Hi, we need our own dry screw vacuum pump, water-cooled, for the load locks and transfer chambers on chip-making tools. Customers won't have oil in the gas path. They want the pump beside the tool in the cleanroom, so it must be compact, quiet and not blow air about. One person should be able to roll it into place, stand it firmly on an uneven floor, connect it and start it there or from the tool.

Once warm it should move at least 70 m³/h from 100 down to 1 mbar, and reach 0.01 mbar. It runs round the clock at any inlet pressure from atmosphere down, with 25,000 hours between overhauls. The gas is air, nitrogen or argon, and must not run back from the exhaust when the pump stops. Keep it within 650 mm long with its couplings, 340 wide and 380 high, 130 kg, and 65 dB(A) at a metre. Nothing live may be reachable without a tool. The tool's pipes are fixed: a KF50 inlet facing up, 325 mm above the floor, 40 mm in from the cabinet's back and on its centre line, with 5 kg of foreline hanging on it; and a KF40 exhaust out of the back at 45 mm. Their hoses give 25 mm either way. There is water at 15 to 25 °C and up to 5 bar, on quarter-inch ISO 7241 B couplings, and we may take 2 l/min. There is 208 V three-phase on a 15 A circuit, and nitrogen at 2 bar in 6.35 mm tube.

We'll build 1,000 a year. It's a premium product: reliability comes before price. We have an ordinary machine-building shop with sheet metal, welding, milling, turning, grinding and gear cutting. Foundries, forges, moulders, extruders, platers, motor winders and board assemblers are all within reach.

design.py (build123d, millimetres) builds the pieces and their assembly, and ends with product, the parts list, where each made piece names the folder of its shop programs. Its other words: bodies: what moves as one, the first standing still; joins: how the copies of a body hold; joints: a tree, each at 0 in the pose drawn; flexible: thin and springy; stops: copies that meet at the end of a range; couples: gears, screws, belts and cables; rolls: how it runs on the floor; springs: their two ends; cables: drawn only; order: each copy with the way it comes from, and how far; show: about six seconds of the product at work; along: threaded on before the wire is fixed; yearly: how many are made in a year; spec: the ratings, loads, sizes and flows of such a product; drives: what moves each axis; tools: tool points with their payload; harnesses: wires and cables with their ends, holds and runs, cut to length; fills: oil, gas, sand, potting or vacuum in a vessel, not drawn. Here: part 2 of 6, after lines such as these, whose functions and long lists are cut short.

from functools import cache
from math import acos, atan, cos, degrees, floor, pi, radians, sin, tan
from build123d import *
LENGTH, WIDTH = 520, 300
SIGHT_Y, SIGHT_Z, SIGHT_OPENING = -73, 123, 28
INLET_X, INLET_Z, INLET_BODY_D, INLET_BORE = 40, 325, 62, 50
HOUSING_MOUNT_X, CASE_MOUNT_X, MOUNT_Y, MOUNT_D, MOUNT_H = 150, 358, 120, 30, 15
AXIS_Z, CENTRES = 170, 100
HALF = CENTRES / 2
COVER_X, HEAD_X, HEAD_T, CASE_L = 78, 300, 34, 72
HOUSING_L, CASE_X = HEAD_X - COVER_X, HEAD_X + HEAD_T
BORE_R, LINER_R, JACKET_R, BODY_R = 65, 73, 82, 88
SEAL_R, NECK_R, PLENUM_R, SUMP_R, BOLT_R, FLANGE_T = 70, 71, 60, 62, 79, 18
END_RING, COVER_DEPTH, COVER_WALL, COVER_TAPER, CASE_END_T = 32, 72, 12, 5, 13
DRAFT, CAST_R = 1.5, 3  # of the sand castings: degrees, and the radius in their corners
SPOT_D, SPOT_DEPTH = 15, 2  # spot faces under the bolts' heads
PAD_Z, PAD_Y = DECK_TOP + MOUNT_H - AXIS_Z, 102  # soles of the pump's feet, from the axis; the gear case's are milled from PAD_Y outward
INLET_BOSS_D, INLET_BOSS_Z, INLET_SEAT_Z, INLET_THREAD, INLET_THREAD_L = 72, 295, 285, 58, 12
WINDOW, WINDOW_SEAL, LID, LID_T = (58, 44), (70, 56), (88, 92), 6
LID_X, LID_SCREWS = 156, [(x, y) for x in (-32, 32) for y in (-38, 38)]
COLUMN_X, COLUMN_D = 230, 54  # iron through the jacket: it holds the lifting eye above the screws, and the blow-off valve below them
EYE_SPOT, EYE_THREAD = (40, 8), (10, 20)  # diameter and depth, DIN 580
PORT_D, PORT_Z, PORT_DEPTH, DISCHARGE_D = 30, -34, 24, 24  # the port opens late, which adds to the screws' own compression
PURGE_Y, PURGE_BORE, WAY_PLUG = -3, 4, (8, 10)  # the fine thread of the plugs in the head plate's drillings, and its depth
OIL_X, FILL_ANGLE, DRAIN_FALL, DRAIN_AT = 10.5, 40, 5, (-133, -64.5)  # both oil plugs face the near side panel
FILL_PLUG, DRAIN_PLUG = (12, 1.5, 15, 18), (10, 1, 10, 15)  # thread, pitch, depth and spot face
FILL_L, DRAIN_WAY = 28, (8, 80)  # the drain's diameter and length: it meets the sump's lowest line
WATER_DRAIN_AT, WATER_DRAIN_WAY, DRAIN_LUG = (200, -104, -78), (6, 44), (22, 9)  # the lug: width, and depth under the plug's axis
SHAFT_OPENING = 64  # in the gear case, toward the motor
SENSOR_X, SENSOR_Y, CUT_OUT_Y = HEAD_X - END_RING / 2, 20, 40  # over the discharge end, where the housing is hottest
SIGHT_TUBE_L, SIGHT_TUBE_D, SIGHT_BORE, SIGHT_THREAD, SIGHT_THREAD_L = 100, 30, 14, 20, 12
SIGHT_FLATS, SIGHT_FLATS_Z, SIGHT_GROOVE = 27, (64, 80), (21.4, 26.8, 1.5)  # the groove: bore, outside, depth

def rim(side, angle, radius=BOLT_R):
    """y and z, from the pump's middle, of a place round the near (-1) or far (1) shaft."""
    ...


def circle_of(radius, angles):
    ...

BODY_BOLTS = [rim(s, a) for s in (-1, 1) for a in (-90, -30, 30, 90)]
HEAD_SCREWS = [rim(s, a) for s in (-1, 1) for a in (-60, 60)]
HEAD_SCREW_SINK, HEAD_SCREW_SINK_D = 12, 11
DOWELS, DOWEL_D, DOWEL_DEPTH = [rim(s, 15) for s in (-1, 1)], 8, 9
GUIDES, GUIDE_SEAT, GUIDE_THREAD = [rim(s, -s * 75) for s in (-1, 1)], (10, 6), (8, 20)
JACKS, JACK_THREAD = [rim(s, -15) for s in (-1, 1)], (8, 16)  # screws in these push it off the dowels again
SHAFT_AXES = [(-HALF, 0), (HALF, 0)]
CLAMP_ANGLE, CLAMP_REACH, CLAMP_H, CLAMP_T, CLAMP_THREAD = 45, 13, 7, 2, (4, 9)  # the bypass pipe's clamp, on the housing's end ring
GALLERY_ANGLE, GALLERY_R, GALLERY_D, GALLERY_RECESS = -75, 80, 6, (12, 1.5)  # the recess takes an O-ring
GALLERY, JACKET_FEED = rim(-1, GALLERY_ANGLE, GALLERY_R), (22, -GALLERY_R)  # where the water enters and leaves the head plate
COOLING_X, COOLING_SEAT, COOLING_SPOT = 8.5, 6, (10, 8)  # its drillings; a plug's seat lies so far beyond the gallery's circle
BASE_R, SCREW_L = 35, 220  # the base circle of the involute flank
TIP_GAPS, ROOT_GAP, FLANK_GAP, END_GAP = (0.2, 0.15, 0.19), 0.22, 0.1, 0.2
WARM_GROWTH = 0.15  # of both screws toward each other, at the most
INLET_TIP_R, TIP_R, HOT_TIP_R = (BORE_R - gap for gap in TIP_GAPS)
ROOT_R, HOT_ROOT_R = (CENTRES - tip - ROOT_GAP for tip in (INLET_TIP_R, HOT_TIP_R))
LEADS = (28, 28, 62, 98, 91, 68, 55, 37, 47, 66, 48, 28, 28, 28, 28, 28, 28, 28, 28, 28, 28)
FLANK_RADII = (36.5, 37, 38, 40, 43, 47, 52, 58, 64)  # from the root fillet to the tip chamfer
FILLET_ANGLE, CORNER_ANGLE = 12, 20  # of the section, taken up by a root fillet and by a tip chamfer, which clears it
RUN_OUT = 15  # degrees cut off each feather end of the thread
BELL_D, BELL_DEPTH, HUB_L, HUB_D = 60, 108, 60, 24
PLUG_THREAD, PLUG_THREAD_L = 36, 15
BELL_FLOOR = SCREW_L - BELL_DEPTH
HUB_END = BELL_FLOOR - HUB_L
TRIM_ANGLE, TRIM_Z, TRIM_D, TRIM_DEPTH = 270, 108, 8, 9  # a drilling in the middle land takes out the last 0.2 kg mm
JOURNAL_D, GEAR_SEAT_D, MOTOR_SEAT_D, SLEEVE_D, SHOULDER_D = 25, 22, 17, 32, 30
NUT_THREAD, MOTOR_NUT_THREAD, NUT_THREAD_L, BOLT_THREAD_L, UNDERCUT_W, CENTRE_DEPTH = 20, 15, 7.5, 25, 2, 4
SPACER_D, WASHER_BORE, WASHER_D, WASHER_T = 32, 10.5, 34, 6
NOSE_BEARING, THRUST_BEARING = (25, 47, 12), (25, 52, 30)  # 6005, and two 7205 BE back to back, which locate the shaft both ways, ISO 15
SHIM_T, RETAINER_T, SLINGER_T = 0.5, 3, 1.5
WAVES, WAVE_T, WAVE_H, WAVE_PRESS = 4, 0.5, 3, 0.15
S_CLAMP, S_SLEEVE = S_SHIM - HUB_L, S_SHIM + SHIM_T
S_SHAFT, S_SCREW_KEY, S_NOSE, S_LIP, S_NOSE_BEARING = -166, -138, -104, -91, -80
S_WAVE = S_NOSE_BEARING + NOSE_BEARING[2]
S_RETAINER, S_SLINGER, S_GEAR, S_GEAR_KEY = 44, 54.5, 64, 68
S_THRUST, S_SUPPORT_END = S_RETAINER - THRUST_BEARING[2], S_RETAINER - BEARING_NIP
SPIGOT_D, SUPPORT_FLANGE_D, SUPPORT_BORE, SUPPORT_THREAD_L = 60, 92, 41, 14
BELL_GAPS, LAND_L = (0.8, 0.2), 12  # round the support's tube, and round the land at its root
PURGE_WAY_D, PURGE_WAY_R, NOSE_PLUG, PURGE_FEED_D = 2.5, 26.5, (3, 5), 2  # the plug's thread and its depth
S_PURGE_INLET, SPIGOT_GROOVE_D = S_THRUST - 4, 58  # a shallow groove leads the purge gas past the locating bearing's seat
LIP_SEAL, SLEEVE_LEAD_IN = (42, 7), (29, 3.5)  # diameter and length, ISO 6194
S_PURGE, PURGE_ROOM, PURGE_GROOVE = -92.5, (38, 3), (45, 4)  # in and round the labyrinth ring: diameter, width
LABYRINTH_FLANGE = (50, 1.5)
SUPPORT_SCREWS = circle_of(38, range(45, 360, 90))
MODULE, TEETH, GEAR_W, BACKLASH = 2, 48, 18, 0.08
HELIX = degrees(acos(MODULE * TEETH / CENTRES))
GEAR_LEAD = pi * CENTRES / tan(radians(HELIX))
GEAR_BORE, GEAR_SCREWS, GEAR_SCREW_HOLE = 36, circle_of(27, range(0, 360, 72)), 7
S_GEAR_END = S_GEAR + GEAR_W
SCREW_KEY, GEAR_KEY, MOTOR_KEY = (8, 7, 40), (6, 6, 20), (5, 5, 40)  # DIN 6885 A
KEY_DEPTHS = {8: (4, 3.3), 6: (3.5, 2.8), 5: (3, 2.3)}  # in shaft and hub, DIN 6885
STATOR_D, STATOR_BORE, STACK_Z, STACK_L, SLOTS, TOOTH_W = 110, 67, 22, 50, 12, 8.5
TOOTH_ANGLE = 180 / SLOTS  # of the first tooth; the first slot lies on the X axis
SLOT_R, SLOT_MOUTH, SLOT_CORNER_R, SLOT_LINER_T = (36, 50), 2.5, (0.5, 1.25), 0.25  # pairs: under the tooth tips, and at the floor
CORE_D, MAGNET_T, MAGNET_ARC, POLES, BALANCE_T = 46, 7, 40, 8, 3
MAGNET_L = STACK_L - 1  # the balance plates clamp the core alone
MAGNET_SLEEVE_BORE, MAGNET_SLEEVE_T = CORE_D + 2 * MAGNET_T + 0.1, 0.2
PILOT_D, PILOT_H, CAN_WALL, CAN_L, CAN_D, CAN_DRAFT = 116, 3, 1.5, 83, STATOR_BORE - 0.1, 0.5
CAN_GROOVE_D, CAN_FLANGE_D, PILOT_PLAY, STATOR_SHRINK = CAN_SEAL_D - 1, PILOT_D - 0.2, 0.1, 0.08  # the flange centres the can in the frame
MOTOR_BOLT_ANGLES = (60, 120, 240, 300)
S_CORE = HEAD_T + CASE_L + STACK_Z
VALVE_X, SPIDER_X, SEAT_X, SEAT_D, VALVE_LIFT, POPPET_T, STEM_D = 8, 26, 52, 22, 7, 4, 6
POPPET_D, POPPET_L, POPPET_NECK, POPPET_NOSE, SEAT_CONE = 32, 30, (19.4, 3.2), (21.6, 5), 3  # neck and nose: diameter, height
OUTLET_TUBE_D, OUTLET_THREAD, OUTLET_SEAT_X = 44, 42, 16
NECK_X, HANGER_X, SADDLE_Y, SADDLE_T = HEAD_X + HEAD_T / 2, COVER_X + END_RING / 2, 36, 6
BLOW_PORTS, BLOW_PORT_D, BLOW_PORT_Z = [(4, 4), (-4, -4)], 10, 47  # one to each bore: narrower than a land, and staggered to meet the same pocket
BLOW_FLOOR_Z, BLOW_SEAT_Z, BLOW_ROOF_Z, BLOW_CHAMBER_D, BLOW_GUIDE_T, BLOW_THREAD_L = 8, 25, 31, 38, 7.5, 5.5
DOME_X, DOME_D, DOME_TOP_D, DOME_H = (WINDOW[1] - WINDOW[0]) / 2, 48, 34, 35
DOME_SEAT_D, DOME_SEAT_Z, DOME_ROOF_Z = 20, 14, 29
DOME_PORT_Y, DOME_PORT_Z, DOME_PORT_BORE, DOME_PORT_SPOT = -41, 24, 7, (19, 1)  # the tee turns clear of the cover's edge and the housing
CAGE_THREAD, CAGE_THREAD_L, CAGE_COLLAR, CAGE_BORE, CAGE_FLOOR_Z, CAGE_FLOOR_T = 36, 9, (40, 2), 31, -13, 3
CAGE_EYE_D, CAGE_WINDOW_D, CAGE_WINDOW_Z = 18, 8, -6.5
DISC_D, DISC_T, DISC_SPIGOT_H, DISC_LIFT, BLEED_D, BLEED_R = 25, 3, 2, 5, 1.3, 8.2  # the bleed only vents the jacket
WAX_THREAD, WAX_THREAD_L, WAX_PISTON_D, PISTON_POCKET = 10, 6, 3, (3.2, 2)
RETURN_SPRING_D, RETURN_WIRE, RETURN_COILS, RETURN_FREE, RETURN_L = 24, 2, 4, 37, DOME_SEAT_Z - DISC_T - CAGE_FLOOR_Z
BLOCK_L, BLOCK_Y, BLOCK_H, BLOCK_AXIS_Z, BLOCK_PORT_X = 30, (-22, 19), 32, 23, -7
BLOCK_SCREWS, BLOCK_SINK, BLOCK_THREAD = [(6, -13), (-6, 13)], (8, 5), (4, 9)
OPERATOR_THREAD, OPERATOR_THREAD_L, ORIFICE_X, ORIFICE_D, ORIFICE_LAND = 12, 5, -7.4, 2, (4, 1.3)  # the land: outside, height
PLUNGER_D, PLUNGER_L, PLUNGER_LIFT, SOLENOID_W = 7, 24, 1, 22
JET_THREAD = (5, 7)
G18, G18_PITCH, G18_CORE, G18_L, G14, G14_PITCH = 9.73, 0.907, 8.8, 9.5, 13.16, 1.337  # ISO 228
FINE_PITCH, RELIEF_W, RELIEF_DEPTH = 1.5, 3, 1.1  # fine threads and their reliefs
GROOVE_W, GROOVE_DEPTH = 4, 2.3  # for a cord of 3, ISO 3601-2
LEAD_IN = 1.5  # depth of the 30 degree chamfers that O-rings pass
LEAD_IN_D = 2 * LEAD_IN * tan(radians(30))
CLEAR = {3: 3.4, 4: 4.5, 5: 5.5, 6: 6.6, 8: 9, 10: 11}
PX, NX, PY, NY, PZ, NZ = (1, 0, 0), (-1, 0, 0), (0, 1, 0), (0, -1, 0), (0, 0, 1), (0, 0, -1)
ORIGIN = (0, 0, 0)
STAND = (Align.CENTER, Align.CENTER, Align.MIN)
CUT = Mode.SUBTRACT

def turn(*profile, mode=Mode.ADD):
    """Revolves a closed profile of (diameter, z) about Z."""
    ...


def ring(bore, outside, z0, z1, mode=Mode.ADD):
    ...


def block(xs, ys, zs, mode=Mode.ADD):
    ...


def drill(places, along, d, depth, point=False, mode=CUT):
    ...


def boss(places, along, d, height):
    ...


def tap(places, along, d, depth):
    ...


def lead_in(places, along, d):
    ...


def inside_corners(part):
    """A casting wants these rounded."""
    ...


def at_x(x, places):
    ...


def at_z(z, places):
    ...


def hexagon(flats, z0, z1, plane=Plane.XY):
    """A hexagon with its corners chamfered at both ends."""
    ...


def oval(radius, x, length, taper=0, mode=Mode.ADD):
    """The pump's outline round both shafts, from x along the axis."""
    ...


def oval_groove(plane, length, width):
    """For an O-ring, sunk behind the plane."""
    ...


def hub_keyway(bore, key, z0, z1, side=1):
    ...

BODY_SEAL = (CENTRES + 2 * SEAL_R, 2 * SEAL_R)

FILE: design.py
# ======== Pump body: X along the shafts, origin midway between them on a joint face


# Each casting is drawn with the stock that its machined faces carry; the finished piece starts from it with none.

INLET_MOUTH = (INLET_X - COVER_X, 0, INLET_BOSS_Z - AXIS_Z)
INLET_SEAT_DEPTH, INLET_WAY_DEPTH = INLET_BOSS_Z - INLET_SEAT_Z, 95
INLET_THREAD_END = INLET_SEAT_DEPTH + INLET_THREAD_L + RELIEF_W
# Diameter and depth: lead-in, O-ring seat, thread and its run-out
INLET_SOCKET = [(INLET_BODY_D + LEAD_IN_D, 0), (INLET_BODY_D, LEAD_IN), (INLET_BODY_D, INLET_SEAT_DEPTH), (INLET_THREAD, INLET_SEAT_DEPTH),
                (INLET_THREAD, INLET_THREAD_END), (INLET_THREAD - FINE_PITCH, INLET_THREAD_END),
                (INLET_THREAD - FINE_PITCH, INLET_THREAD_END + RELIEF_W), (INLET_BORE, INLET_THREAD_END + RELIEF_W)]


def plenum():
    with BuildPart(mode=Mode.PRIVATE) as room:
        oval(PLENUM_R, 0, COVER_WALL - COVER_DEPTH, COVER_TAPER)
        fillet(room.faces().sort_by(Axis.X)[0].edges(), 5)
        boss([INLET_MOUTH], NZ, INLET_BORE, INLET_WAY_DEPTH)
    return room.part


def run_out_to_joint(d):
    """A circle round the inlet's axis, with drafted flanks that reach the joint face, where the mould parts."""
    x = INLET_MOUTH[0]
    flank = Vector(x, 0) + Vector(0, d / 2).rotate(Axis.Z, DRAFT)
    foot = flank.Y - flank.X * tan(radians(DRAFT))
    with BuildSketch(mode=Mode.PRIVATE) as outline:
        with BuildLine():
            sides = Polyline((flank.X, -flank.Y), (0, -foot), (0, foot), flank)
            ThreePointArc(sides @ 1, (x - d / 2, 0), sides @ 0)
        make_face()
    return outline.sketch


def inlet_cover_casting(stock=0):
    section = Plane.XY.offset(INLET_MOUTH[2] + stock) * run_out_to_joint(INLET_BOSS_D)
    with BuildPart(mode=Mode.PRIVATE) as tower:
        extrude(section, INLET_WAY_DEPTH + COVER_WALL + stock, dir=NZ)
        chamfer(tower.faces().sort_by(Axis.Z)[0].edges(), 5)
    with BuildPart(mode=Mode.PRIVATE) as body:
        oval(BODY_R, 0, -FLANGE_T - SPOT_DEPTH, DRAFT)
        oval(NECK_R - 1, -FLANGE_T, FLANGE_T - COVER_DEPTH, COVER_TAPER)
        fillet(body.faces().sort_by(Axis.X)[0].edges(), 5 + COVER_WALL)
        fillet(body.faces().filter_by(Axis.X).sort_by(Axis.X)[1].inner_wires()[0].edges(), CAST_R)
        add(tower.part)
        fillet(inside_corners(body.part), CAST_R)
    return body.part


def make_inlet_cover():
    with BuildPart() as part:
        add(inlet_cover_casting())
        add(plenum(), mode=CUT)
        with BuildSketch(Plane(INLET_MOUTH, x_dir=PX, z_dir=PY)):
            Polygon((0, 0), *[(d / 2, depth) for d, depth in INLET_SOCKET], (0, INLET_SOCKET[-1][1]), align=None)
        revolve(axis=Axis(INLET_MOUTH, PZ), mode=CUT)
        oval_groove(Plane.YZ, *BODY_SEAL)
        drill(at_x(0, BODY_BOLTS), NX, CLEAR[8], FLANGE_T)
        drill(at_x(-FLANGE_T, BODY_BOLTS), NX, SPOT_D, SPOT_DEPTH + CAST_R)
    return part.part


HOUSING_FEET = [(HOUSING_MOUNT_X - COVER_X, s * MOUNT_Y) for s in (-1, 1)]
SOLE_X = [HOUSING_MOUNT_X - COVER_X + s * 20 for s in (-1, 1)]
WINDOW_AT, COLUMN_AT = (LID_X - COVER_X, 0), (COLUMN_X - COVER_X, 0)
LID_POSTS = [(WINDOW_AT[0] + x, y) for x, y in LID_SCREWS]
WATER_DRAIN, CLAMP_SEAT = Vector(WATER_DRAIN_AT) - (COVER_X, 0), Vector(SENSOR_X - COVER_X, *rim(-1, CLAMP_ANGLE, BODY_R))
CLAMP_OUT = Vector(NY).rotate(Axis.X, -CLAMP_ANGLE)
BLOW_MOUTH = Vector(*COLUMN_AT, -BODY_R)
# Diameter and height: the guide's thread and shoulder, the chamber, and the seat
BLOW_SOCKET = [(OUTLET_THREAD, 0), (OUTLET_THREAD, BLOW_THREAD_L), (OUTLET_THREAD - FINE_PITCH, BLOW_THREAD_L),
               (OUTLET_THREAD - FINE_PITCH, BLOW_FLOOR_Z), (BLOW_CHAMBER_D, BLOW_FLOOR_Z), (BLOW_CHAMBER_D, BLOW_SEAT_Z),
               (SEAT_D + 2 * SEAT_CONE, BLOW_SEAT_Z), (SEAT_D, BLOW_SEAT_Z + SEAT_CONE), (SEAT_D, BLOW_ROOF_Z)]
# Blind threads by the way they are drilled: places, size, depth
HOUSING_THREADS = {
    PX: [(at_x(0, BODY_BOLTS), 8, 20)],
    NX: [(at_x(HOUSING_L, BODY_BOLTS), 8, 20), (at_x(HOUSING_L, HEAD_SCREWS), 6, 15), (at_x(HOUSING_L, GUIDES), *GUIDE_THREAD)],
    NZ: [(at_z(BODY_R, LID_POSTS), 5, 13), ([(SENSOR_X - COVER_X, SENSOR_Y, BODY_R)], 8, 14), ([(SENSOR_X - COVER_X, CUT_OUT_Y, BODY_R)], 4, 8),
         ([(*COLUMN_AT, BODY_R - EYE_SPOT[1])], *EYE_THREAD)],
    PZ: [(at_z(-BODY_R, LID_POSTS), 5, 13), ([(x - COVER_X, s * SADDLE_Y, -BODY_R) for x in (HANGER_X, COLUMN_X) for s in (-1, 1)], 6, 14),
         (at_z(PAD_Z, HOUSING_FEET), 8, 14)],
    (*-CLAMP_OUT,): [([CLAMP_SEAT], *CLAMP_THREAD)],
}


def pipe_port(places, along):
    """G1/8, ISO 228."""
    drill(places, along, G18_CORE, G18_L + 3, point=True)
    drill(places, along, G18, G18_L)


def water_jacket():
    with BuildPart(mode=Mode.PRIVATE) as room:
        with BuildSketch(Plane.YZ.offset(END_RING)) as section:
            SlotCenterToCenter(CENTRES, 2 * JACKET_R)
            with Locations(SHAFT_AXES):
                Circle(LINER_R, mode=CUT)
            fillet(section.vertices().filter_by_position(Axis.X, -1, 1), 12)
        extrude(amount=HOUSING_L - 2 * END_RING)
        fillet(room.faces().filter_by(Axis.X).edges(), CAST_R)
        with BuildSketch():
            with Locations(LID_POSTS):
                Circle(7)  # posts for the covers' screws
            with Locations(COLUMN_AT):
                SlotOverall(2 * SADDLE_Y + 16, COLUMN_D, rotation=90)  # wide enough for the silencer's screws
        extrude(amount=BODY_R, both=True, mode=CUT)
        fillet(room.edges(Select.NEW).filter_by(Axis.Z, reverse=True), CAST_R - 0.5)
        with BuildSketch(Plane.XY.offset(JACKET_R - 2), Plane.XY.offset(-BODY_R)):
            with Locations(WINDOW_AT):
                SlotOverall(*WINDOW)
        extrude(amount=BODY_R - JACKET_R + 2)
    return room.part


def housing_casting():
    with BuildPart(mode=Mode.PRIVATE) as body:
        oval(BODY_R, 0, HOUSING_L)
        for x, y in HOUSING_FEET:
            with BuildSketch(Plane.XY.offset(PAD_Z - CAST_R)):
                SlotCenterPoint((x, 0.8 * y), (x, y), 27)
            extrude(amount=-PAD_Z - 10, taper=-DRAFT)
        with BuildSketch(Plane.XY.offset(WATER_DRAIN.Z - DRAIN_LUG[1])), Locations((WATER_DRAIN.X, WATER_DRAIN.Y - SPOT_DEPTH)):
            RectangleRounded(DRAIN_LUG[0], HALF, CAST_R, align=(Align.CENTER, Align.MIN))
        extrude(amount=3 * DRAIN_LUG[1], taper=-DRAFT)
        fillet(inside_corners(body.part), CAST_R)
    return body.part


def make_housing():
    with BuildPart() as part:
        add(housing_casting())
        add(water_jacket(), mode=CUT)
        for s in (-1, 1):  # milled soles
            block(SOLE_X, (s * PAD_Y, s * WIDTH / 2), (PAD_Z, -BODY_R), CUT)
        drill(at_x(0, SHAFT_AXES), PX, 2 * BORE_R, HOUSING_L)
        lead_in(at_x(HOUSING_L, SHAFT_AXES), NX, 2 * BORE_R)
        drill([(*COLUMN_AT, BODY_R)], NZ, *EYE_SPOT)
        for along, threads in HOUSING_THREADS.items():
            for places, d, depth in threads:
                tap(places, along, d, depth)
        drill(at_x(HOUSING_L, DOWELS), NX, DOWEL_D, DOWEL_DEPTH)
        drill(at_x(HOUSING_L, GUIDES), NX, *GUIDE_SEAT)
        drill(at_x(HOUSING_L, [JACKET_FEED]), NX, GALLERY_D, END_RING + CAST_R, point=True)
        # Blow-off valve
        with BuildSketch(Plane(BLOW_MOUTH, x_dir=PX, z_dir=NY)):
            Polygon((0, 0), *[(d / 2, z) for d, z in BLOW_SOCKET], (0, BLOW_ROOF_Z), align=None)
        revolve(axis=Axis(BLOW_MOUTH, PZ), mode=CUT)
        drill([BLOW_MOUTH + port for port in BLOW_PORTS], PZ, BLOW_PORT_D, BLOW_PORT_Z)
        # Drain, along the jacket's floor
        drill([WATER_DRAIN], NY, SPOT_D, 2 * CAST_R)
        pipe_port([WATER_DRAIN], PY)
        drill([WATER_DRAIN], PY, *WATER_DRAIN_WAY, point=True)
    return part.part


PURGE_MOUTH, CROSS_MOUTH = (HEAD_T / 2, PURGE_Y, BODY_R), (HEAD_T / 2, -HALF - BODY_R, 0)
CROSS_WAY, WAY_PLUG_CORE = (PURGE_BORE, BODY_R + CENTRES), (WAY_PLUG[0] - 1, WAY_PLUG[1] + 3)
BLOCK_THREADS = [(HEAD_T / 2 + x, PURGE_Y + y, BODY_R) for x, y in BLOCK_SCREWS]
SUPPORT_THREADS = [(HEAD_T, axis + y, z) for axis, _ in SHAFT_AXES for y, z in SUPPORT_SCREWS]
NECK_THREADS = [(HEAD_T / 2, s * SADDLE_Y, -BODY_R) for s in (-1, 1)], 6, 12


def cooling_way(d, side, angle, toward, meets=None):
    """Seat, direction, diameter and depth of a drilling that enters between two bolts. It ends at toward, or in the drilling that it meets."""
    entry, goal = (Vector(p) for p in at_x(COOLING_X, [rim(side, angle, GALLERY_R), toward]))
    along = (goal - entry).normalized()
    if meets:
        goal = Axis(entry, along).intersect(Axis(*meets[:2]))
    return entry - along * COOLING_SEAT, along, d, round((goal - entry).length + COOLING_SEAT, 1)


# Five drillings close behind the hot face ring both bearing supports: the water parts round the near one, and goes on round the far one.
# They hold the plate near 70 C, the supports' roots near 80 C and the nose bearings near 110 C
NEAR_WAY = cooling_way(5, -1, 45, GALLERY)
TOP_WAY = cooling_way(5.5, 1, 45, rim(-1, 30, GALLERY_R), NEAR_WAY)
MIDDLE_WAY = cooling_way(5, 1, 75, GALLERY)
FAR_WAY = cooling_way(6, 1, -45, rim(1, 75, GALLERY_R), TOP_WAY)
LOW_WAY = cooling_way(5.5, 1, 0, JACKET_FEED)
COOLING_WAYS = [NEAR_WAY, TOP_WAY, MIDDLE_WAY, FAR_WAY, LOW_WAY]
COOLING_IN, COOLING_OUT = HEAD_T - COOLING_X + GALLERY_D / 2, COOLING_X + GALLERY_D / 2  # depths from either face


def head_plate_casting(stock=0):
    with BuildPart(mode=Mode.PRIVATE) as body:
        for s in (-1, 1):
            oval(BODY_R, HEAD_T / 2, s * (HEAD_T / 2 + stock), DRAFT)
    return body.part


def make_head_plate():
    middle = HEAD_T / 2
    with BuildPart() as part:
        add(head_plate_casting())
        for s in (-1, 1):  # milled seats of the silencer's neck and the purge valve
            block((0, HEAD_T), (-HALF - 3, HALF + 3), (s * BODY_R, s * BOLT_R))
        drill(at_x(0, SHAFT_AXES), PX, SPIGOT_D, HEAD_T)
        lead_in(at_x(HEAD_T, SHAFT_AXES), NX, SPIGOT_D)
        # Discharge: through the rotor face under the mesh, then down
        drill([(0, 0, PORT_Z)], PX, PORT_D, PORT_DEPTH)
        drill([(middle, 0, -BODY_R)], PZ, DISCHARGE_D, BODY_R + PORT_Z)
        tap(NECK_THREADS[0], PZ, *NECK_THREADS[1:])
        # Purge: down from the valve, and across to both supports' grooves
        drill([PURGE_MOUTH], NZ, PURGE_BORE, BODY_R, point=True)
        tap(BLOCK_THREADS, NZ, *BLOCK_THREAD)
        for d, depth in (CROSS_WAY, WAY_PLUG_CORE, WAY_PLUG):
            drill([CROSS_MOUTH], PY, d, depth)
        # Water: in from the gear case, round both supports, and out to the housing's jacket
        drill(at_x(HEAD_T, [GALLERY]), NX, GALLERY_D, COOLING_IN)
        for seat, along, *way in COOLING_WAYS:
            drill([seat], -along, *COOLING_SPOT)
            drill([seat], along, *WAY_PLUG)
            for d, depth in (WAY_PLUG_CORE, way):
                drill([seat], along, d, depth, point=True)
        for d, depth in ((GALLERY_D, COOLING_OUT), GALLERY_RECESS):
            drill(at_x(0, [JACKET_FEED]), PX, d, depth)
        # Joints
        oval_groove(Plane(ORIGIN, x_dir=PY, z_dir=NX), *BODY_SEAL)
        drill(at_x(0, BODY_BOLTS), PX, CLEAR[8], HEAD_T)
        drill(at_x(0, DOWELS), PX, DOWEL_D, HEAD_T)
        drill(at_x(0, GUIDES), PX, GUIDE_SEAT[0], HEAD_T)
        drill(at_x(0, JACKS), PX, CLEAR[8], HEAD_T - JACK_THREAD[1])
        drill(at_x(HEAD_T, JACKS), NX, *JACK_THREAD)
        drill(at_x(0, HEAD_SCREWS), PX, CLEAR[6], HEAD_T)
        drill(at_x(HEAD_T, HEAD_SCREWS), NX, HEAD_SCREW_SINK_D, HEAD_SCREW_SINK)
        tap(SUPPORT_THREADS, NX, 6, SUPPORT_THREAD_L)
    return part.part


CASE_FEET, CASE_FOOT_T = [(CASE_MOUNT_X - CASE_X, s * MOUNT_Y, PAD_Z) for s in (-1, 1)], 18
MOTOR_THREADS = at_x(CASE_L, [rim(1, a) for a in MOTOR_BOLT_ANGLES]), 6, 12
SIGHT_PORT = (CASE_L, SIGHT_Y, SIGHT_Z - AXIS_Z)
FILL_SEAT, FILL_OUT = Vector(OIL_X, *rim(-1, FILL_ANGLE, BODY_R - SPOT_DEPTH)), Vector(NY).rotate(Axis.X, -FILL_ANGLE)
DRAIN_SEAT, DRAIN_OUT = Vector(OIL_X, *DRAIN_AT), Vector(NY).rotate(Axis.X, DRAIN_FALL)
# Seat, way out, plug, and the passage to the sump
OIL_PORTS = [(FILL_SEAT, FILL_OUT, FILL_PLUG, (FILL_PLUG[0] - FILL_PLUG[1], FILL_L)), (DRAIN_SEAT, DRAIN_OUT, DRAIN_PLUG, DRAIN_WAY)]


def sump():
    with BuildPart(mode=Mode.PRIVATE) as room:
        oval(SUMP_R, 0, CASE_L - CASE_END_T, DRAFT)
        fillet(room.faces().sort_by(Axis.X)[-1].edges(), 4)
    return room.part


def gear_case_casting(stock=0):
    ribs = [(1, a, BOLT_R, 17) for a in MOTOR_BOLT_ANGLES] + [(-1, GALLERY_ANGLE, GALLERY_R, 20)]
    with BuildPart(mode=Mode.PRIVATE) as body:
        oval(BODY_R, 0, FLANGE_T + SPOT_DEPTH, DRAFT)
        oval(NECK_R, FLANGE_T, CASE_L - FLANGE_T + stock, DRAFT)
        fillet(body.faces().filter_by(Axis.X).sort_by(Axis.X)[1].inner_wires()[0].edges(), CAST_R)
        for side, angle, radius, width in ribs:  # they carry the motor's screws and the water gallery
            with BuildSketch(Plane.YZ):
                SlotCenterPoint(rim(side, angle, radius - 10), rim(side, angle, radius), width)
            extrude(amount=CASE_L + stock, taper=1)
        for s in (-1, 1):  # feet and their webs
            with BuildSketch(Plane.YZ) as foot:
                with Locations((s * PAD_Y, PAD_Z + CASE_FOOT_T)):
                    Rectangle(66, CASE_FOOT_T + CAST_R + 1, align=(Align.CENTER, Align.MAX))
                with Locations((s * (MOUNT_Y - 28), PAD_Z + 30)):
                    Rectangle(24, 36)
                fillet(foot.vertices().filter_by(lambda v: abs(v.X) > PAD_Y), CAST_R)
            extrude(amount=CASE_MOUNT_X - CASE_X + MOUNT_D / 2, taper=DRAFT)
        fillet(inside_corners(body.part), CAST_R - 1)
        with BuildSketch(Plane.YZ.offset(CASE_L + stock)):
            with Locations((HALF, 0)):
                Circle((PILOT_D - PILOT_PLAY) / 2 + 3 * stock)
        extrude(amount=PILOT_H, taper=60 if stock else 0)
    return body.part


def make_gear_case():
    with BuildPart() as part:
        add(gear_case_casting())
        add(sump(), mode=CUT)
        for s in (-1, 1):
            block((0, CASE_L), (s * PAD_Y, s * WIDTH / 2), (PAD_Z, -BODY_R), CUT)
        drill(CASE_FEET, PZ, 8, CASE_FOOT_T)
        drill([(CASE_L + PILOT_H, HALF, 0)], NX, SHAFT_OPENING, PILOT_H + CASE_END_T)
        with BuildSketch(Plane.YZ.offset(CASE_L + PILOT_H)):
            with Locations((HALF, 0)):
                Circle(CAN_GROOVE_D / 2 + GROOVE_W)
                Circle(CAN_GROOVE_D / 2, mode=CUT)
        extrude(amount=-GROOVE_DEPTH, mode=CUT)
        oval_groove(Plane(ORIGIN, x_dir=PY, z_dir=NX), *BODY_SEAL)
        drill(at_x(0, BODY_BOLTS), PX, CLEAR[8], FLANGE_T)
        drill(at_x(FLANGE_T, BODY_BOLTS), PX, SPOT_D, SPOT_DEPTH + CAST_R)
        drill(at_x(0, DOWELS), PX, DOWEL_D, DOWEL_DEPTH, point=True)
        tap(MOTOR_THREADS[0], NX, *MOTOR_THREADS[1:])
        drill([SIGHT_PORT], NX, SIGHT_THREAD - FINE_PITCH, CASE_END_T + 2 * RELIEF_W)
        drill([SIGHT_PORT], NX, SIGHT_THREAD, CASE_END_T + RELIEF_W)
        for seat, out, (d, pitch, depth, spot), way in OIL_PORTS:
            drill([seat], out, spot, 2 * CAST_R)
            drill([seat], -out, d, depth)
            for size in ((d - pitch, depth + 3 * pitch), way):
                drill([seat], -out, *size, point=True)
        drill(at_x(0, [GALLERY]), PX, GALLERY_D, CASE_L)
        drill(at_x(0, [GALLERY]), PX, *GALLERY_RECESS)
        pipe_port(at_x(CASE_L, [GALLERY]), NX)
    return part.part


def jacket_cover_blank():
    with BuildPart(mode=Mode.PRIVATE) as plate:
        with BuildSketch():
            RectangleRounded(*LID, 8)
        extrude(amount=LID_T)
    return plate.part


def jacket_cover_joint():
    oval_groove(Plane(ORIGIN, x_dir=PX, z_dir=NZ), *WINDOW_SEAL)
    drill(at_z(0, LID_SCREWS), PZ, CLEAR[5], LID_T)


def make_lower_jacket_cover():
    with BuildPart() as part:
        add(jacket_cover_blank())
        jacket_cover_joint()
    return part.part


DOME_MOUTH, DOME_PORT = (DOME_X, 0, 0), (DOME_X, DOME_PORT_Y, DOME_PORT_Z)


def upper_jacket_cover_casting():
    with BuildPart(mode=Mode.PRIVATE) as body:
        with Locations(DOME_MOUTH):
            Cone(DOME_D / 2, DOME_TOP_D / 2, DOME_H, align=STAND)
        fillet(body.edges().sort_by(Axis.Z)[-1], 2)
        with BuildSketch(Plane.XZ):
            SlotCenterPoint((DOME_X, 0), (DOME_X, DOME_PORT_Z), DOME_PORT_SPOT[0] - 1)
            split(bisect_by=Plane.ZX)
        extrude(amount=DOME_PORT_SPOT[1] - DOME_PORT_Y)
        add(jacket_cover_blank())
        fillet(inside_corners(body.part), 1)
    return body.part


def make_upper_jacket_cover():
    """Its dome is the body of the thermostatic valve, by which the water leaves."""
    with BuildPart() as part:
        add(upper_jacket_cover_casting())
        jacket_cover_joint()
        for d, depth in ((CAGE_THREAD, CAGE_THREAD_L + 2), (CAGE_THREAD - FINE_PITCH, DOME_SEAT_Z), (DOME_SEAT_D, DOME_ROOF_Z)):
            drill([DOME_MOUTH], PZ, d, depth)
        drill([(DOME_X, 0, DOME_ROOF_Z)], PZ, *PISTON_POCKET)
        drill([DOME_PORT], NY, *DOME_PORT_SPOT)
        pipe_port([DOME_PORT], PY)
        drill([DOME_PORT], PY, DOME_PORT_BORE, -DOME_PORT_Y)
    return part.part


def make_sight_tube():
    """Carries the sump's level forward, past the motor, to the glass behind the front panel."""
    top, stud, relief, core = SIGHT_TUBE_L, -SIGHT_THREAD_L, SIGHT_THREAD - 2 * RELIEF_DEPTH, SIGHT_THREAD - FINE_PITCH
    with BuildPart() as part:
        turn((SIGHT_BORE, stud), (SIGHT_THREAD - 2, stud), (SIGHT_THREAD, stud + 1), (SIGHT_THREAD, -RELIEF_W), (relief, -RELIEF_W), (relief, 0),
             (SIGHT_TUBE_D - 1, 0), (SIGHT_TUBE_D, 0.5), (SIGHT_TUBE_D, top - 0.5), (SIGHT_TUBE_D - 1, top), (SIGHT_BORE, top))
        drill([(0, 0, top)], NZ, core, SIGHT_THREAD_L + 3 * FINE_PITCH, point=True)
        drill([(0, 0, top)], NZ, SIGHT_THREAD, SIGHT_THREAD_L)
        ring(*SIGHT_GROOVE, 0, CUT)
        for s in (-1, 1):
            block((s * SIGHT_FLATS / 2, s * SIGHT_TUBE_D), (-SIGHT_TUBE_D, SIGHT_TUBE_D), SIGHT_FLATS_Z, CUT)  # spanner flats
    return part.part


# ======== Thermostatic water valve: origin on the cover's underside


def make_thermostat_cage():
    """Hangs in the jacket's hottest water, and seats the return spring; a pin spanner turns it by its windows."""
    (collar, collar_t), bottom, pocket, wall = CAGE_COLLAR, CAGE_FLOOR_Z - CAGE_FLOOR_T, RETURN_SPRING_D + 0.6, CAGE_THREAD - 1
    with BuildPart() as part:
        turn((CAGE_EYE_D, bottom), (wall - 2, bottom), (wall, bottom + 1), (wall, -collar_t), (collar, -collar_t), (collar, 0), (CAGE_THREAD, 0),
             (CAGE_THREAD, CAGE_THREAD_L - 1), (CAGE_THREAD - 2, CAGE_THREAD_L), (CAGE_BORE, CAGE_THREAD_L), (CAGE_BORE, CAGE_FLOOR_Z + 2),
             (pocket, CAGE_FLOOR_Z + 2), (pocket, CAGE_FLOOR_Z), (CAGE_EYE_D, CAGE_FLOOR_Z))
        ring(CAGE_THREAD - 2 * RELIEF_DEPTH, CAGE_THREAD + 1, 0, RELIEF_W, CUT)
        for way in (PX, PY):
            drill([Vector(0, 0, CAGE_WINDOW_Z) - Vector(way) * wall / 2], way, CAGE_WINDOW_D, wall)
    return part.part


def make_thermostat_disc():
    """Origin on its seat face; screwed onto the wax element, against its collar. While it is shut, the water takes the bypass pipe."""
    spigot, bottom = RETURN_SPRING_D - 2 * RETURN_WIRE - 0.4, -DISC_T - DISC_SPIGOT_H
    with BuildPart() as part:
        turn((WAX_THREAD, 0), (DISC_D, 0), (DISC_D, -DISC_T), (spigot, -DISC_T), (spigot, bottom), (WAX_THREAD, bottom))
        drill([(0, BLEED_R, 0)], NZ, BLEED_D, -bottom)
    return part.part


def make_thermostat_spring():
    """43 N as fitted: it drives the piston home as the wax cools."""
    return plain_ring(RETURN_SPRING_D - 2 * RETURN_WIRE, RETURN_SPRING_D, RETURN_L)


def make_wax_element():
    """Origin under its collar."""
    with BuildPart() as part:
        turn((0, -21), (7, -21), (8.5, -20), (8.5, -WAX_THREAD_L), (WAX_THREAD, -WAX_THREAD_L), (WAX_THREAD, 0), (13, 0), (13, 3), (7, 4), (7, 12), (0, 12))
        ring(0, WAX_PISTON_D + 0.1, 0, 12, CUT)
    return part.part


def make_wax_piston():
    return make_dowel(WAX_PISTON_D, DOME_ROOF_Z + PISTON_POCKET[1] - DOME_SEAT_Z)


# ======== Purge valve

BLOCK_PORT, OPERATOR_SEAT, ORIFICE = (BLOCK_PORT_X, BLOCK_Y[0], BLOCK_AXIS_Z), (-BLOCK_L / 2, 0, BLOCK_AXIS_Z), (ORIFICE_X, 0, BLOCK_AXIS_Z)
BLOCK_FEED, BLOCK_DROP = (3, -BLOCK_Y[0] - 4), (4.2, BLOCK_AXIS_Z + ORIFICE_D)  # diameter and depth of the ways in and out


def make_purge_valve_block():
    """Nitrogen enters the chamber round the raised seat, and leaves through the orifice and down the jet."""
    chamber = OPERATOR_THREAD - 1
    with BuildPart() as part:
        block((-BLOCK_L / 2, BLOCK_L / 2), BLOCK_Y, (0, BLOCK_H))
        drill([OPERATOR_SEAT], PX, OPERATOR_THREAD, OPERATOR_THREAD_L + 1)
        drill([OPERATOR_SEAT], PX, chamber, BLOCK_L / 2 + ORIFICE_X + ORIFICE_LAND[1])
        boss([ORIFICE], PX, *ORIFICE_LAND)
        drill([ORIFICE], PX, ORIFICE_D, -ORIFICE_X)
        pipe_port([BLOCK_PORT], PY)
        drill([BLOCK_PORT], PY, *BLOCK_FEED)
        drill([ORIGIN], PZ, *BLOCK_DROP, point=True)
        drill([ORIGIN], PZ, JET_THREAD[0], JET_THREAD[1] + GALLERY_RECESS[1])
        drill([ORIGIN], PZ, *GALLERY_RECESS)
        drill(at_z(0, BLOCK_SCREWS), PZ, CLEAR[4], BLOCK_H)
        drill(at_z(BLOCK_H, BLOCK_SCREWS), NZ, *BLOCK_SINK)
    return part.part


def make_purge_solenoid():
    """Core tube, coil and cap nut; origin on the face that seals on the block."""
    with BuildPart() as part:
        ring(0, OPERATOR_THREAD, -OPERATOR_THREAD_L, 0)
        hexagon(14, 0, 3)
        with BuildSketch(Plane.XY.offset(3)):
            RectangleRounded(SOLENOID_W, SOLENOID_W, 3)
        extrude(amount=29)
        hexagon(14, 32, 37)
        ring(0, PLUNGER_D + 0.2, -OPERATOR_THREAD_L, PLUNGER_L + PLUNGER_LIFT - BLOCK_L / 2 - ORIFICE_X, CUT)
    return part.part


def make_purge_plunger():
    return make_dowel(PLUNGER_D, PLUNGER_L)


def make_purge_jet():
    with BuildPart() as part:
        add(make_set_screw(JET_THREAD[0], 5))
        turn((0, 0), (2, 0), (2, -4), (0.5, -4.4), (0.5, -5), (0, -5), mode=CUT)
    return part.part


# ======== Screws, shafts and gears: Z along the shaft, toward the motor


def advance(turns):
    """How far the thread has run from the inlet end after so many turns."""
    quarter = min(max(floor(4 * turns), 0), len(LEADS) - 1)
    rest = 4 * turns - quarter
    rise = LEADS[quarter + 1] - LEADS[quarter] if 0 <= 4 * turns < len(LEADS) - 1 else 0
    return sum(a + b for a, b in zip(LEADS[:quarter], LEADS[1:])) / 8 + (LEADS[quarter] + rise * rest / 2) * rest / 4


def involute(base, r):
    return degrees(tan(acos(base / r)) - acos(base / r))


def hook_flank(r):
    """Angle of the epitrochoid that the other screw's tip edge sweeps when both are warm."""
    tip = FLANK_RADII[-1] + WARM_GROWTH
    return -90 - degrees(acos((CENTRES**2 + r**2 - tip**2) / (2 * CENTRES * r)) - acos((CENTRES**2 + tip**2 - r**2) / (2 * CENTRES * tip)))


def involute_flank(r):
    return 90 + involute(BASE_R, r) - involute(BASE_R, HALF)


def groove_section(turns, hand):
    """The groove in a plane through the axis; each flank stands back by half the running gap."""
    way = Vector(cos(2 * pi * hand * turns), sin(2 * pi * hand * turns), 0)
    root, flanks = ROOT_R + (HOT_ROOT_R - ROOT_R) * advance(turns) / SCREW_L, []
    for flank, side, run_out in ((hook_flank, -1, 3), (involute_flank, 1, 0.5)):
        foot = flank(FLANK_RADII[0]) - side * run_out
        polar = [(root, foot - side * FILLET_ANGLE), (root, foot), *[(r, flank(r)) for r in FLANK_RADII],
                 (BORE_R + 0.5, flank(FLANK_RADII[-1]) + side * CORNER_ANGLE)]
        points = [way * r + Vector(0, 0, advance(turns - hand * a / 360) - hand * side * FLANK_GAP / 2) for r, a in polar]
        flanks.append([Edge.make_bezier(*points[:3]), Edge.make_spline(points[2:-1], parameters=list(FLANK_RADII)), Edge.make_line(*points[-2:])])
    hook, back = flanks
    return Face(Wire([Edge.make_line(hook[0] @ 0, back[0] @ 0), *back, Edge.make_line(hook[2] @ 1, back[2] @ 1), *hook[::-1]]))

def trim_thread_end(z, angle, side):
    """Blunts the thread where a flank runs out into the end face at z."""
    flank = involute_flank if side > 0 else hook_flank
    edge = [circle_of(r, [angle + flank(r) + side * RUN_OUT])[0] for r in FLANK_RADII]
    tip = angle + flank(FLANK_RADII[-1])
    with BuildSketch(Plane.XY.offset(z)) as section:
        with BuildLine():
            Spline(edge)
            Polyline(edge[-1], *circle_of(BORE_R + 1, [tip + side * RUN_OUT]), *circle_of(BORE_R + 15, [tip, tip - side * 45]),
                     *circle_of(FLANK_RADII[0], [angle + flank(FLANK_RADII[0]) - side * 5]), edge[0])
        make_face()
    extrude(section.sketch, 3, both=True, mode=CUT)


ROTOR_BORE = [(PLUG_THREAD, 0), (PLUG_THREAD, PLUG_THREAD_L), (PLUG_THREAD - FINE_PITCH, PLUG_THREAD_L), (PLUG_THREAD - FINE_PITCH, HUB_END),
              (HUB_D, HUB_END), (HUB_D, BELL_FLOOR), (BELL_D, BELL_FLOOR), (BELL_D, SCREW_L - 1), (BELL_D + 1, SCREW_L)]


def trim_hole(hand):
    """Mouth and direction of the balancing drilling."""
    out = Vector(*circle_of(1, [-hand * TRIM_ANGLE]))
    return out * TIP_R + Vector(0, 0, TRIM_Z), -out


def screw_rotor(hand):
    """One start, right-handed (1) or left-handed (-1); origin on the inlet end face."""
    mouth, inward = trim_hole(hand)
    with BuildPart() as part:
        turn((0, 0), (2 * INLET_TIP_R, 0), (2 * TIP_R, BELL_FLOOR), (2 * HOT_TIP_R, SCREW_L), (0, SCREW_L))
        for half_turn in range(-1, len(LEADS) // 2 + 1):
            loft([groove_section((half_turn + k / 12) / 2, hand) for k in range(13)], mode=CUT)
        trim_thread_end(0, 0, hand)
        trim_thread_end(SCREW_L, hand * 90 * (len(LEADS) - 1), -hand)
        turn((2 * TIP_R - LEAD_IN_D, 0), (2 * TIP_R + LEAD_IN_D, 0), (2 * TIP_R + LEAD_IN_D, 2 * LEAD_IN), mode=CUT)  # leads into the housing
        turn((0, 0), *ROTOR_BORE, (0, SCREW_L), mode=CUT)
        hub_keyway(HUB_D, SCREW_KEY, HUB_END, BELL_FLOOR, -1)
        drill([mouth], inward, TRIM_D, TRIM_DEPTH, point=True)
    return part.part


def make_drive_rotor():
    return screw_rotor(1)


def make_driven_rotor():
    return screw_rotor(-1)


def key_seat(d, key, station, side=1):
    """The plane of a keyway's floor, with X along the shaft."""
    return Plane((side * (d / 2 - KEY_DEPTHS[key[0]][0]), 0, station), x_dir=PZ, z_dir=(side, 0, 0))


SCREW_KEY_SEAT = key_seat(HUB_D, SCREW_KEY, S_SCREW_KEY, -1)
GEAR_KEY_SEAT = key_seat(GEAR_SEAT_D, GEAR_KEY, S_GEAR_KEY)
MOTOR_KEY_SEAT = key_seat(MOTOR_SEAT_D, MOTOR_KEY, S_CORE + STACK_L / 2)
S_MOTOR_SEAT, S_MOTOR_NUT = S_GEAR_END + NUT_THREAD_L, S_CORE + STACK_L + BALANCE_T
# A seat and its nut: diameter and first station of each. Gear and locating bearing have one nut, the motor's rotor another
GEAR_STEP = (GEAR_SEAT_D, S_SLINGER - 1.5, NUT_THREAD, S_GEAR_END)
MOTOR_STEP = (MOTOR_SEAT_D, S_MOTOR_SEAT, MOTOR_NUT_THREAD, S_MOTOR_NUT)


def shaft(steps, keys):
    """Journals k5, the other seats g5; origin in the plane of the head plate's rotor face."""
    hub, journal, slip = HUB_D - 0.01, JOURNAL_D + 0.01, JOURNAL_D - 0.01
    tail = []
    for seat, start, thread, nut in steps:
        end = nut + NUT_THREAD_L
        tail += [(seat - 0.01, start), (seat - 0.01, nut - UNDERCUT_W), (thread - 1.5, nut - UNDERCUT_W), (thread - 1.5, nut), (thread, nut),
                 (thread, end - 0.5), (thread - 1, end)]
    with BuildPart() as part:
        turn((0, S_SHAFT), (hub - 2, S_SHAFT), (hub, S_SHAFT + 1), (hub, S_SLEEVE + 1), (slip, S_SLEEVE + 1), (slip, S_NOSE_BEARING),
             (journal, S_NOSE_BEARING), (journal, S_WAVE), (SHOULDER_D, S_WAVE), (SHOULDER_D, S_THRUST), (journal, S_THRUST), (journal, S_RETAINER),
             (slip, S_RETAINER), (slip, S_SLINGER - 3), *tail, (2 * CENTRE_DEPTH * tan(radians(30)), end), (0, end - CENTRE_DEPTH))
        for d, z, *_ in ((HUB_D, S_SLEEVE + 1 - UNDERCUT_W), (JOURNAL_D, S_WAVE - UNDERCUT_W), (JOURNAL_D, S_THRUST), *steps):
            ring(d - 0.5, d + 0.5, z, z + UNDERCUT_W, CUT)  # the grinding wheel runs out here
        tap([(0, 0, S_SHAFT)], PZ, 10, BOLT_THREAD_L)
        lead_in([(0, 0, S_SHAFT)], PZ, 10)  # takes the centre
        for plane, key in [(SCREW_KEY_SEAT, SCREW_KEY), (GEAR_KEY_SEAT, GEAR_KEY), *keys]:
            with BuildSketch(plane):
                SlotOverall(key[2], key[0])
            extrude(amount=key[1], mode=CUT)
    return part.part


def make_drive_shaft():
    return shaft([GEAR_STEP, MOTOR_STEP], [(MOTOR_KEY_SEAT, MOTOR_KEY)])


def make_driven_shaft():
    return shaft([GEAR_STEP], [])


# Mouth, direction, diameter and depth of the drillings to the purge way, from the grooves round the labyrinth ring and round the spigot
PURGE_FEED = (0, NOSE_BEARING[1] / 2 - 2, S_PURGE - 2), Vector(0, 1, 1).normalized(), PURGE_FEED_D, 7
PURGE_INLET = (0, SPIGOT_GROOVE_D / 2, S_PURGE_INLET), NY, PURGE_FEED_D, SPIGOT_GROOVE_D / 2 - PURGE_WAY_R


def make_bearing_support():
    """Reaches into the screw's bell. Purge gas leaves through the labyrinth, and sweeps the gap round the tube.

    That gap is wide, to keep the bell's heat off the nose bearing, and narrows only at the cooled root.
    """
    tube, land = (BELL_D - 2 * gap for gap in BELL_GAPS)
    spigot, nose, thrust, spring = SPIGOT_D - 0.02, NOSE_BEARING[1], THRUST_BEARING[1], S_WAVE + WAVE_H
    with BuildPart() as part:
        turn((nose, S_NOSE + 1), (nose + 1, S_NOSE), (tube - 1, S_NOSE), (tube, S_NOSE + 0.5), (tube, -LAND_L - 1), (land, -LAND_L),
             (land, 0), (spigot, 1), (spigot, HEAD_T),
             (SUPPORT_FLANGE_D, HEAD_T), (SUPPORT_FLANGE_D, S_SUPPORT_END), (thrust + 1, S_SUPPORT_END), (thrust, S_SUPPORT_END - 1),
             (thrust, S_THRUST), (SUPPORT_BORE, S_THRUST), (SUPPORT_BORE, spring), (nose, spring))
        ring(SPIGOT_GROOVE_D, SPIGOT_D + 1, S_PURGE_INLET - 1.5, HEAD_T / 2 + 2.5, CUT)  # purge groove
        ring(57, SPIGOT_D + 1, 23, 25.8, CUT)  # O-ring
        drill([(0, PURGE_WAY_R, S_NOSE)], PZ, PURGE_WAY_D, S_PURGE_INLET - S_NOSE, point=True)  # purge way to the nose
        drill([(0, PURGE_WAY_R, S_NOSE)], PZ, *NOSE_PLUG)
        for mouth, *way in (PURGE_FEED, PURGE_INLET):
            drill([mouth], *way, point=True)
        drill(at_z(HEAD_T, SUPPORT_SCREWS), PZ, CLEAR[6], S_SUPPORT_END - HEAD_T)
    return part.part


def plain_ring(bore, outside, height):
    with BuildPart() as part:
        ring(bore, outside, 0, height)
    return part.part


def make_bearing_retainer():
    """Clamps the locating bearing's outer ring against the support's shoulder."""
    with BuildPart() as part:
        ring(45, SUPPORT_FLANGE_D, 0, RETAINER_T)
        drill(at_z(0, SUPPORT_SCREWS), PZ, CLEAR[6], RETAINER_T)
    return part.part


def make_seal_sleeve():
    """Its tapered end goes first through the lip seal."""
    length, (nose, taper) = S_NOSE_BEARING - S_SLEEVE, SLEEVE_LEAD_IN
    with BuildPart() as part:
        turn((JOURNAL_D, 0), (SLEEVE_D - 1, 0), (SLEEVE_D, 0.5), (SLEEVE_D, length - taper), (nose, length), (JOURNAL_D, length))
    return part.part


PURGE_HOLES = [(Vector(0, 0, S_PURGE - S_NOSE) - Vector(way) * NOSE_BEARING[1] / 2, way) for way in (PY, NY)]


def make_labyrinth_ring():
    """Pressed in up to its flange, with the lip seal already on its shoulder. The purge gas enters between seal and labyrinth."""
    bore, outside, (flange, flange_t), (seal, seal_w) = SLEEVE_D + 0.3, NOSE_BEARING[1] + 0.06, LABYRINTH_FLANGE, LIP_SEAL
    shoulder, feed = S_LIP - S_NOSE, S_PURGE - S_NOSE
    top = shoulder + seal_w + 1
    with BuildPart() as part:
        turn((bore, -flange_t), (flange, -flange_t), (flange, 0), (outside, 0), (outside, top - 1), (outside - 0.8, top), (seal + 0.8, top),
             (seal, top - 1), (seal, shoulder), (bore, shoulder))
        for z in (0.5, 3.5, 6.5):
            ring(bore - 1, bore + 3, z, z + 1.5, CUT)
        ring(0, PURGE_ROOM[0], shoulder - PURGE_ROOM[1], shoulder, CUT)
        ring(PURGE_GROOVE[0], flange, feed - PURGE_GROOVE[1] / 2, feed + PURGE_GROOVE[1] / 2, CUT)
        for mouth, way in PURGE_HOLES:
            drill([mouth], way, PURGE_FEED_D, outside / 2)
    return part.part


def make_rotor_shim():
    """Chosen in thickness to set the gap between screw and head plate."""
    return plain_ring(HUB_D + 0.3, SLEEVE_D, SHIM_T)


def make_clamp_washer():
    return plain_ring(WASHER_BORE, WASHER_D, WASHER_T)


def make_gear_spacer():
    return plain_ring(JOURNAL_D, SPACER_D, S_SLINGER - S_RETAINER)


def make_oil_slinger():
    with BuildPart() as part:
        with BuildSketch():
            Circle(58)
            Circle(GEAR_SEAT_D / 2 + 0.1, mode=CUT)
            with PolarLocations(51, 8):
                Circle(3.5, mode=CUT)
        extrude(amount=SLINGER_T)
    return part.part


def gear_teeth(hand, phase):
    """Helical involute teeth, 20 degrees, from z = 0."""
    base = HALF * cos(atan(tan(radians(20)) / cos(radians(HELIX))))
    radii = [HALF + k * MODULE for k in (-1.25, -0.75, 0, 0.5, 1)]
    flank = [(r, 90 / TEETH - degrees(BACKLASH / 4 / HALF) + involute(base, HALF) - involute(base, r)) for r in radii]
    (root, root_half), (tip, _) = flank[0], flank[-1]
    up, down = ([circle_of(r, [phase + s * half])[0] for r, half in flank] for s in (-1, 1))
    with BuildLine() as tooth:
        Spline(up)
        ThreePointArc(up[-1], *circle_of(tip, [phase]), down[-1])
        Spline(down)
        ThreePointArc(down[0], *circle_of(root, [phase + 180 / TEETH, phase + 360 / TEETH - root_half]))
    section = Face(Wire([at * edge for at in PolarLocations(0, TEETH) for edge in tooth.edges()]))
    loft([Location((0, 0, z), (0, 0, hand * 360 * z / GEAR_LEAD)) * section for z in (0, GEAR_W / 2, GEAR_W)])


def chamfered_bore(d, z0, z1):
    turn((0, z0), (d + 1, z0), (d, z0 + 0.5), (d, z1 - 0.5), (d + 1, z1), (0, z1), mode=CUT)


def make_drive_gear():
    back = S_SLINGER - S_GEAR
    with BuildPart() as part:
        gear_teeth(1, 180 / TEETH)
        turn((0, back), (39, back), (40, back + 0.5), (40, -1), (42, 0), (0, 0))
        chamfered_bore(GEAR_SEAT_D, back, GEAR_W)
        hub_keyway(GEAR_SEAT_D, GEAR_KEY, back, GEAR_W)
    return part.part


def make_driven_gear():
    """Times the screws: its five holes index the teeth in steps of 1.5 degrees, and their width gives a degree either way."""
    with BuildPart() as part:
        gear_teeth(-1, 0)
        chamfered_bore(GEAR_BORE, 0, GEAR_W)
        drill(at_z(0, GEAR_SCREWS), PZ, GEAR_SCREW_HOLE, GEAR_W)
    return part.part


def make_gear_hub():
    back, spigot = S_SLINGER + SLINGER_T - S_GEAR, GEAR_BORE - 0.02
    with BuildPart() as part:
        turn((GEAR_SEAT_D, back), (70, back), (70, 0), (spigot, 0), (spigot, GEAR_W - 0.5), (spigot - 1, GEAR_W), (GEAR_SEAT_D, GEAR_W))
        hub_keyway(GEAR_SEAT_D, GEAR_KEY, back, GEAR_W)
        drill(at_z(0, GEAR_SCREWS), NZ, 6, -back)
    return part.part


# ======== Canned motor: Z along the shaft


def make_motor_spacer():
    """Stands on the shaft's shoulder, clear of the gear's nut."""
    return plain_ring(MOTOR_SEAT_D, SPACER_D, S_CORE - BALANCE_T - S_MOTOR_SEAT)


def make_balance_plate():
    """Thicker than the undercut behind the shaft's thread, so that the seat centres it."""
    return plain_ring(MOTOR_SEAT_D + 0.2, CORE_D + 2 * MAGNET_T - 2, BALANCE_T)


def make_motor_rotor_core():
    with BuildPart() as part:
        ring(MOTOR_SEAT_D, CORE_D, 0, STACK_L)
        hub_keyway(MOTOR_SEAT_D, MOTOR_KEY, 0, STACK_L)
    return part.part


def make_magnet():
    with BuildPart() as part:
        with BuildSketch(Plane.XZ):
            with Locations((CORE_D / 2, STACK_L / 2)):
                Rectangle(MAGNET_T, MAGNET_L, align=(Align.MIN, Align.CENTER))
        revolve(axis=Axis.Z, revolution_arc=MAGNET_ARC)
    return part.part


def make_magnet_sleeve():
    """Keeps a magnet that cracks or comes unstuck off the can."""
    return plain_ring(MAGNET_SLEEVE_BORE, MAGNET_SLEEVE_BORE + 2 * MAGNET_SLEEVE_T, STACK_L)


@cache
def slot_outline(lining=0):
    """A slot between teeth of even width, less a lining all round."""
    lean = radians(TOOTH_ANGLE)
    inner, outer = ((r, r * tan(lean) - (TOOTH_W / 2 + lining) / cos(lean)) for r in (SLOT_R[0] + lining, SLOT_R[1] - lining))
    with BuildSketch(mode=Mode.PRIVATE) as slot:
        Polygon((inner[0], -inner[1]), (outer[0], -outer[1]), outer, inner, align=None)
        for k in (0, -1):
            fillet(slot.vertices().group_by(Axis.X)[k], SLOT_CORNER_R[k] - lining)
    return slot.sketch


@cache
def stator_opening():
    """The bore, the slots and their mouths."""
    slot = slot_outline()
    with BuildSketch(mode=Mode.PRIVATE) as opening:
        Circle(STATOR_BORE / 2)
        with PolarLocations(0, SLOTS):
            add(slot)
        with PolarLocations(SLOT_R[0], SLOTS):
            Rectangle(8, SLOT_MOUTH)
    return opening.sketch
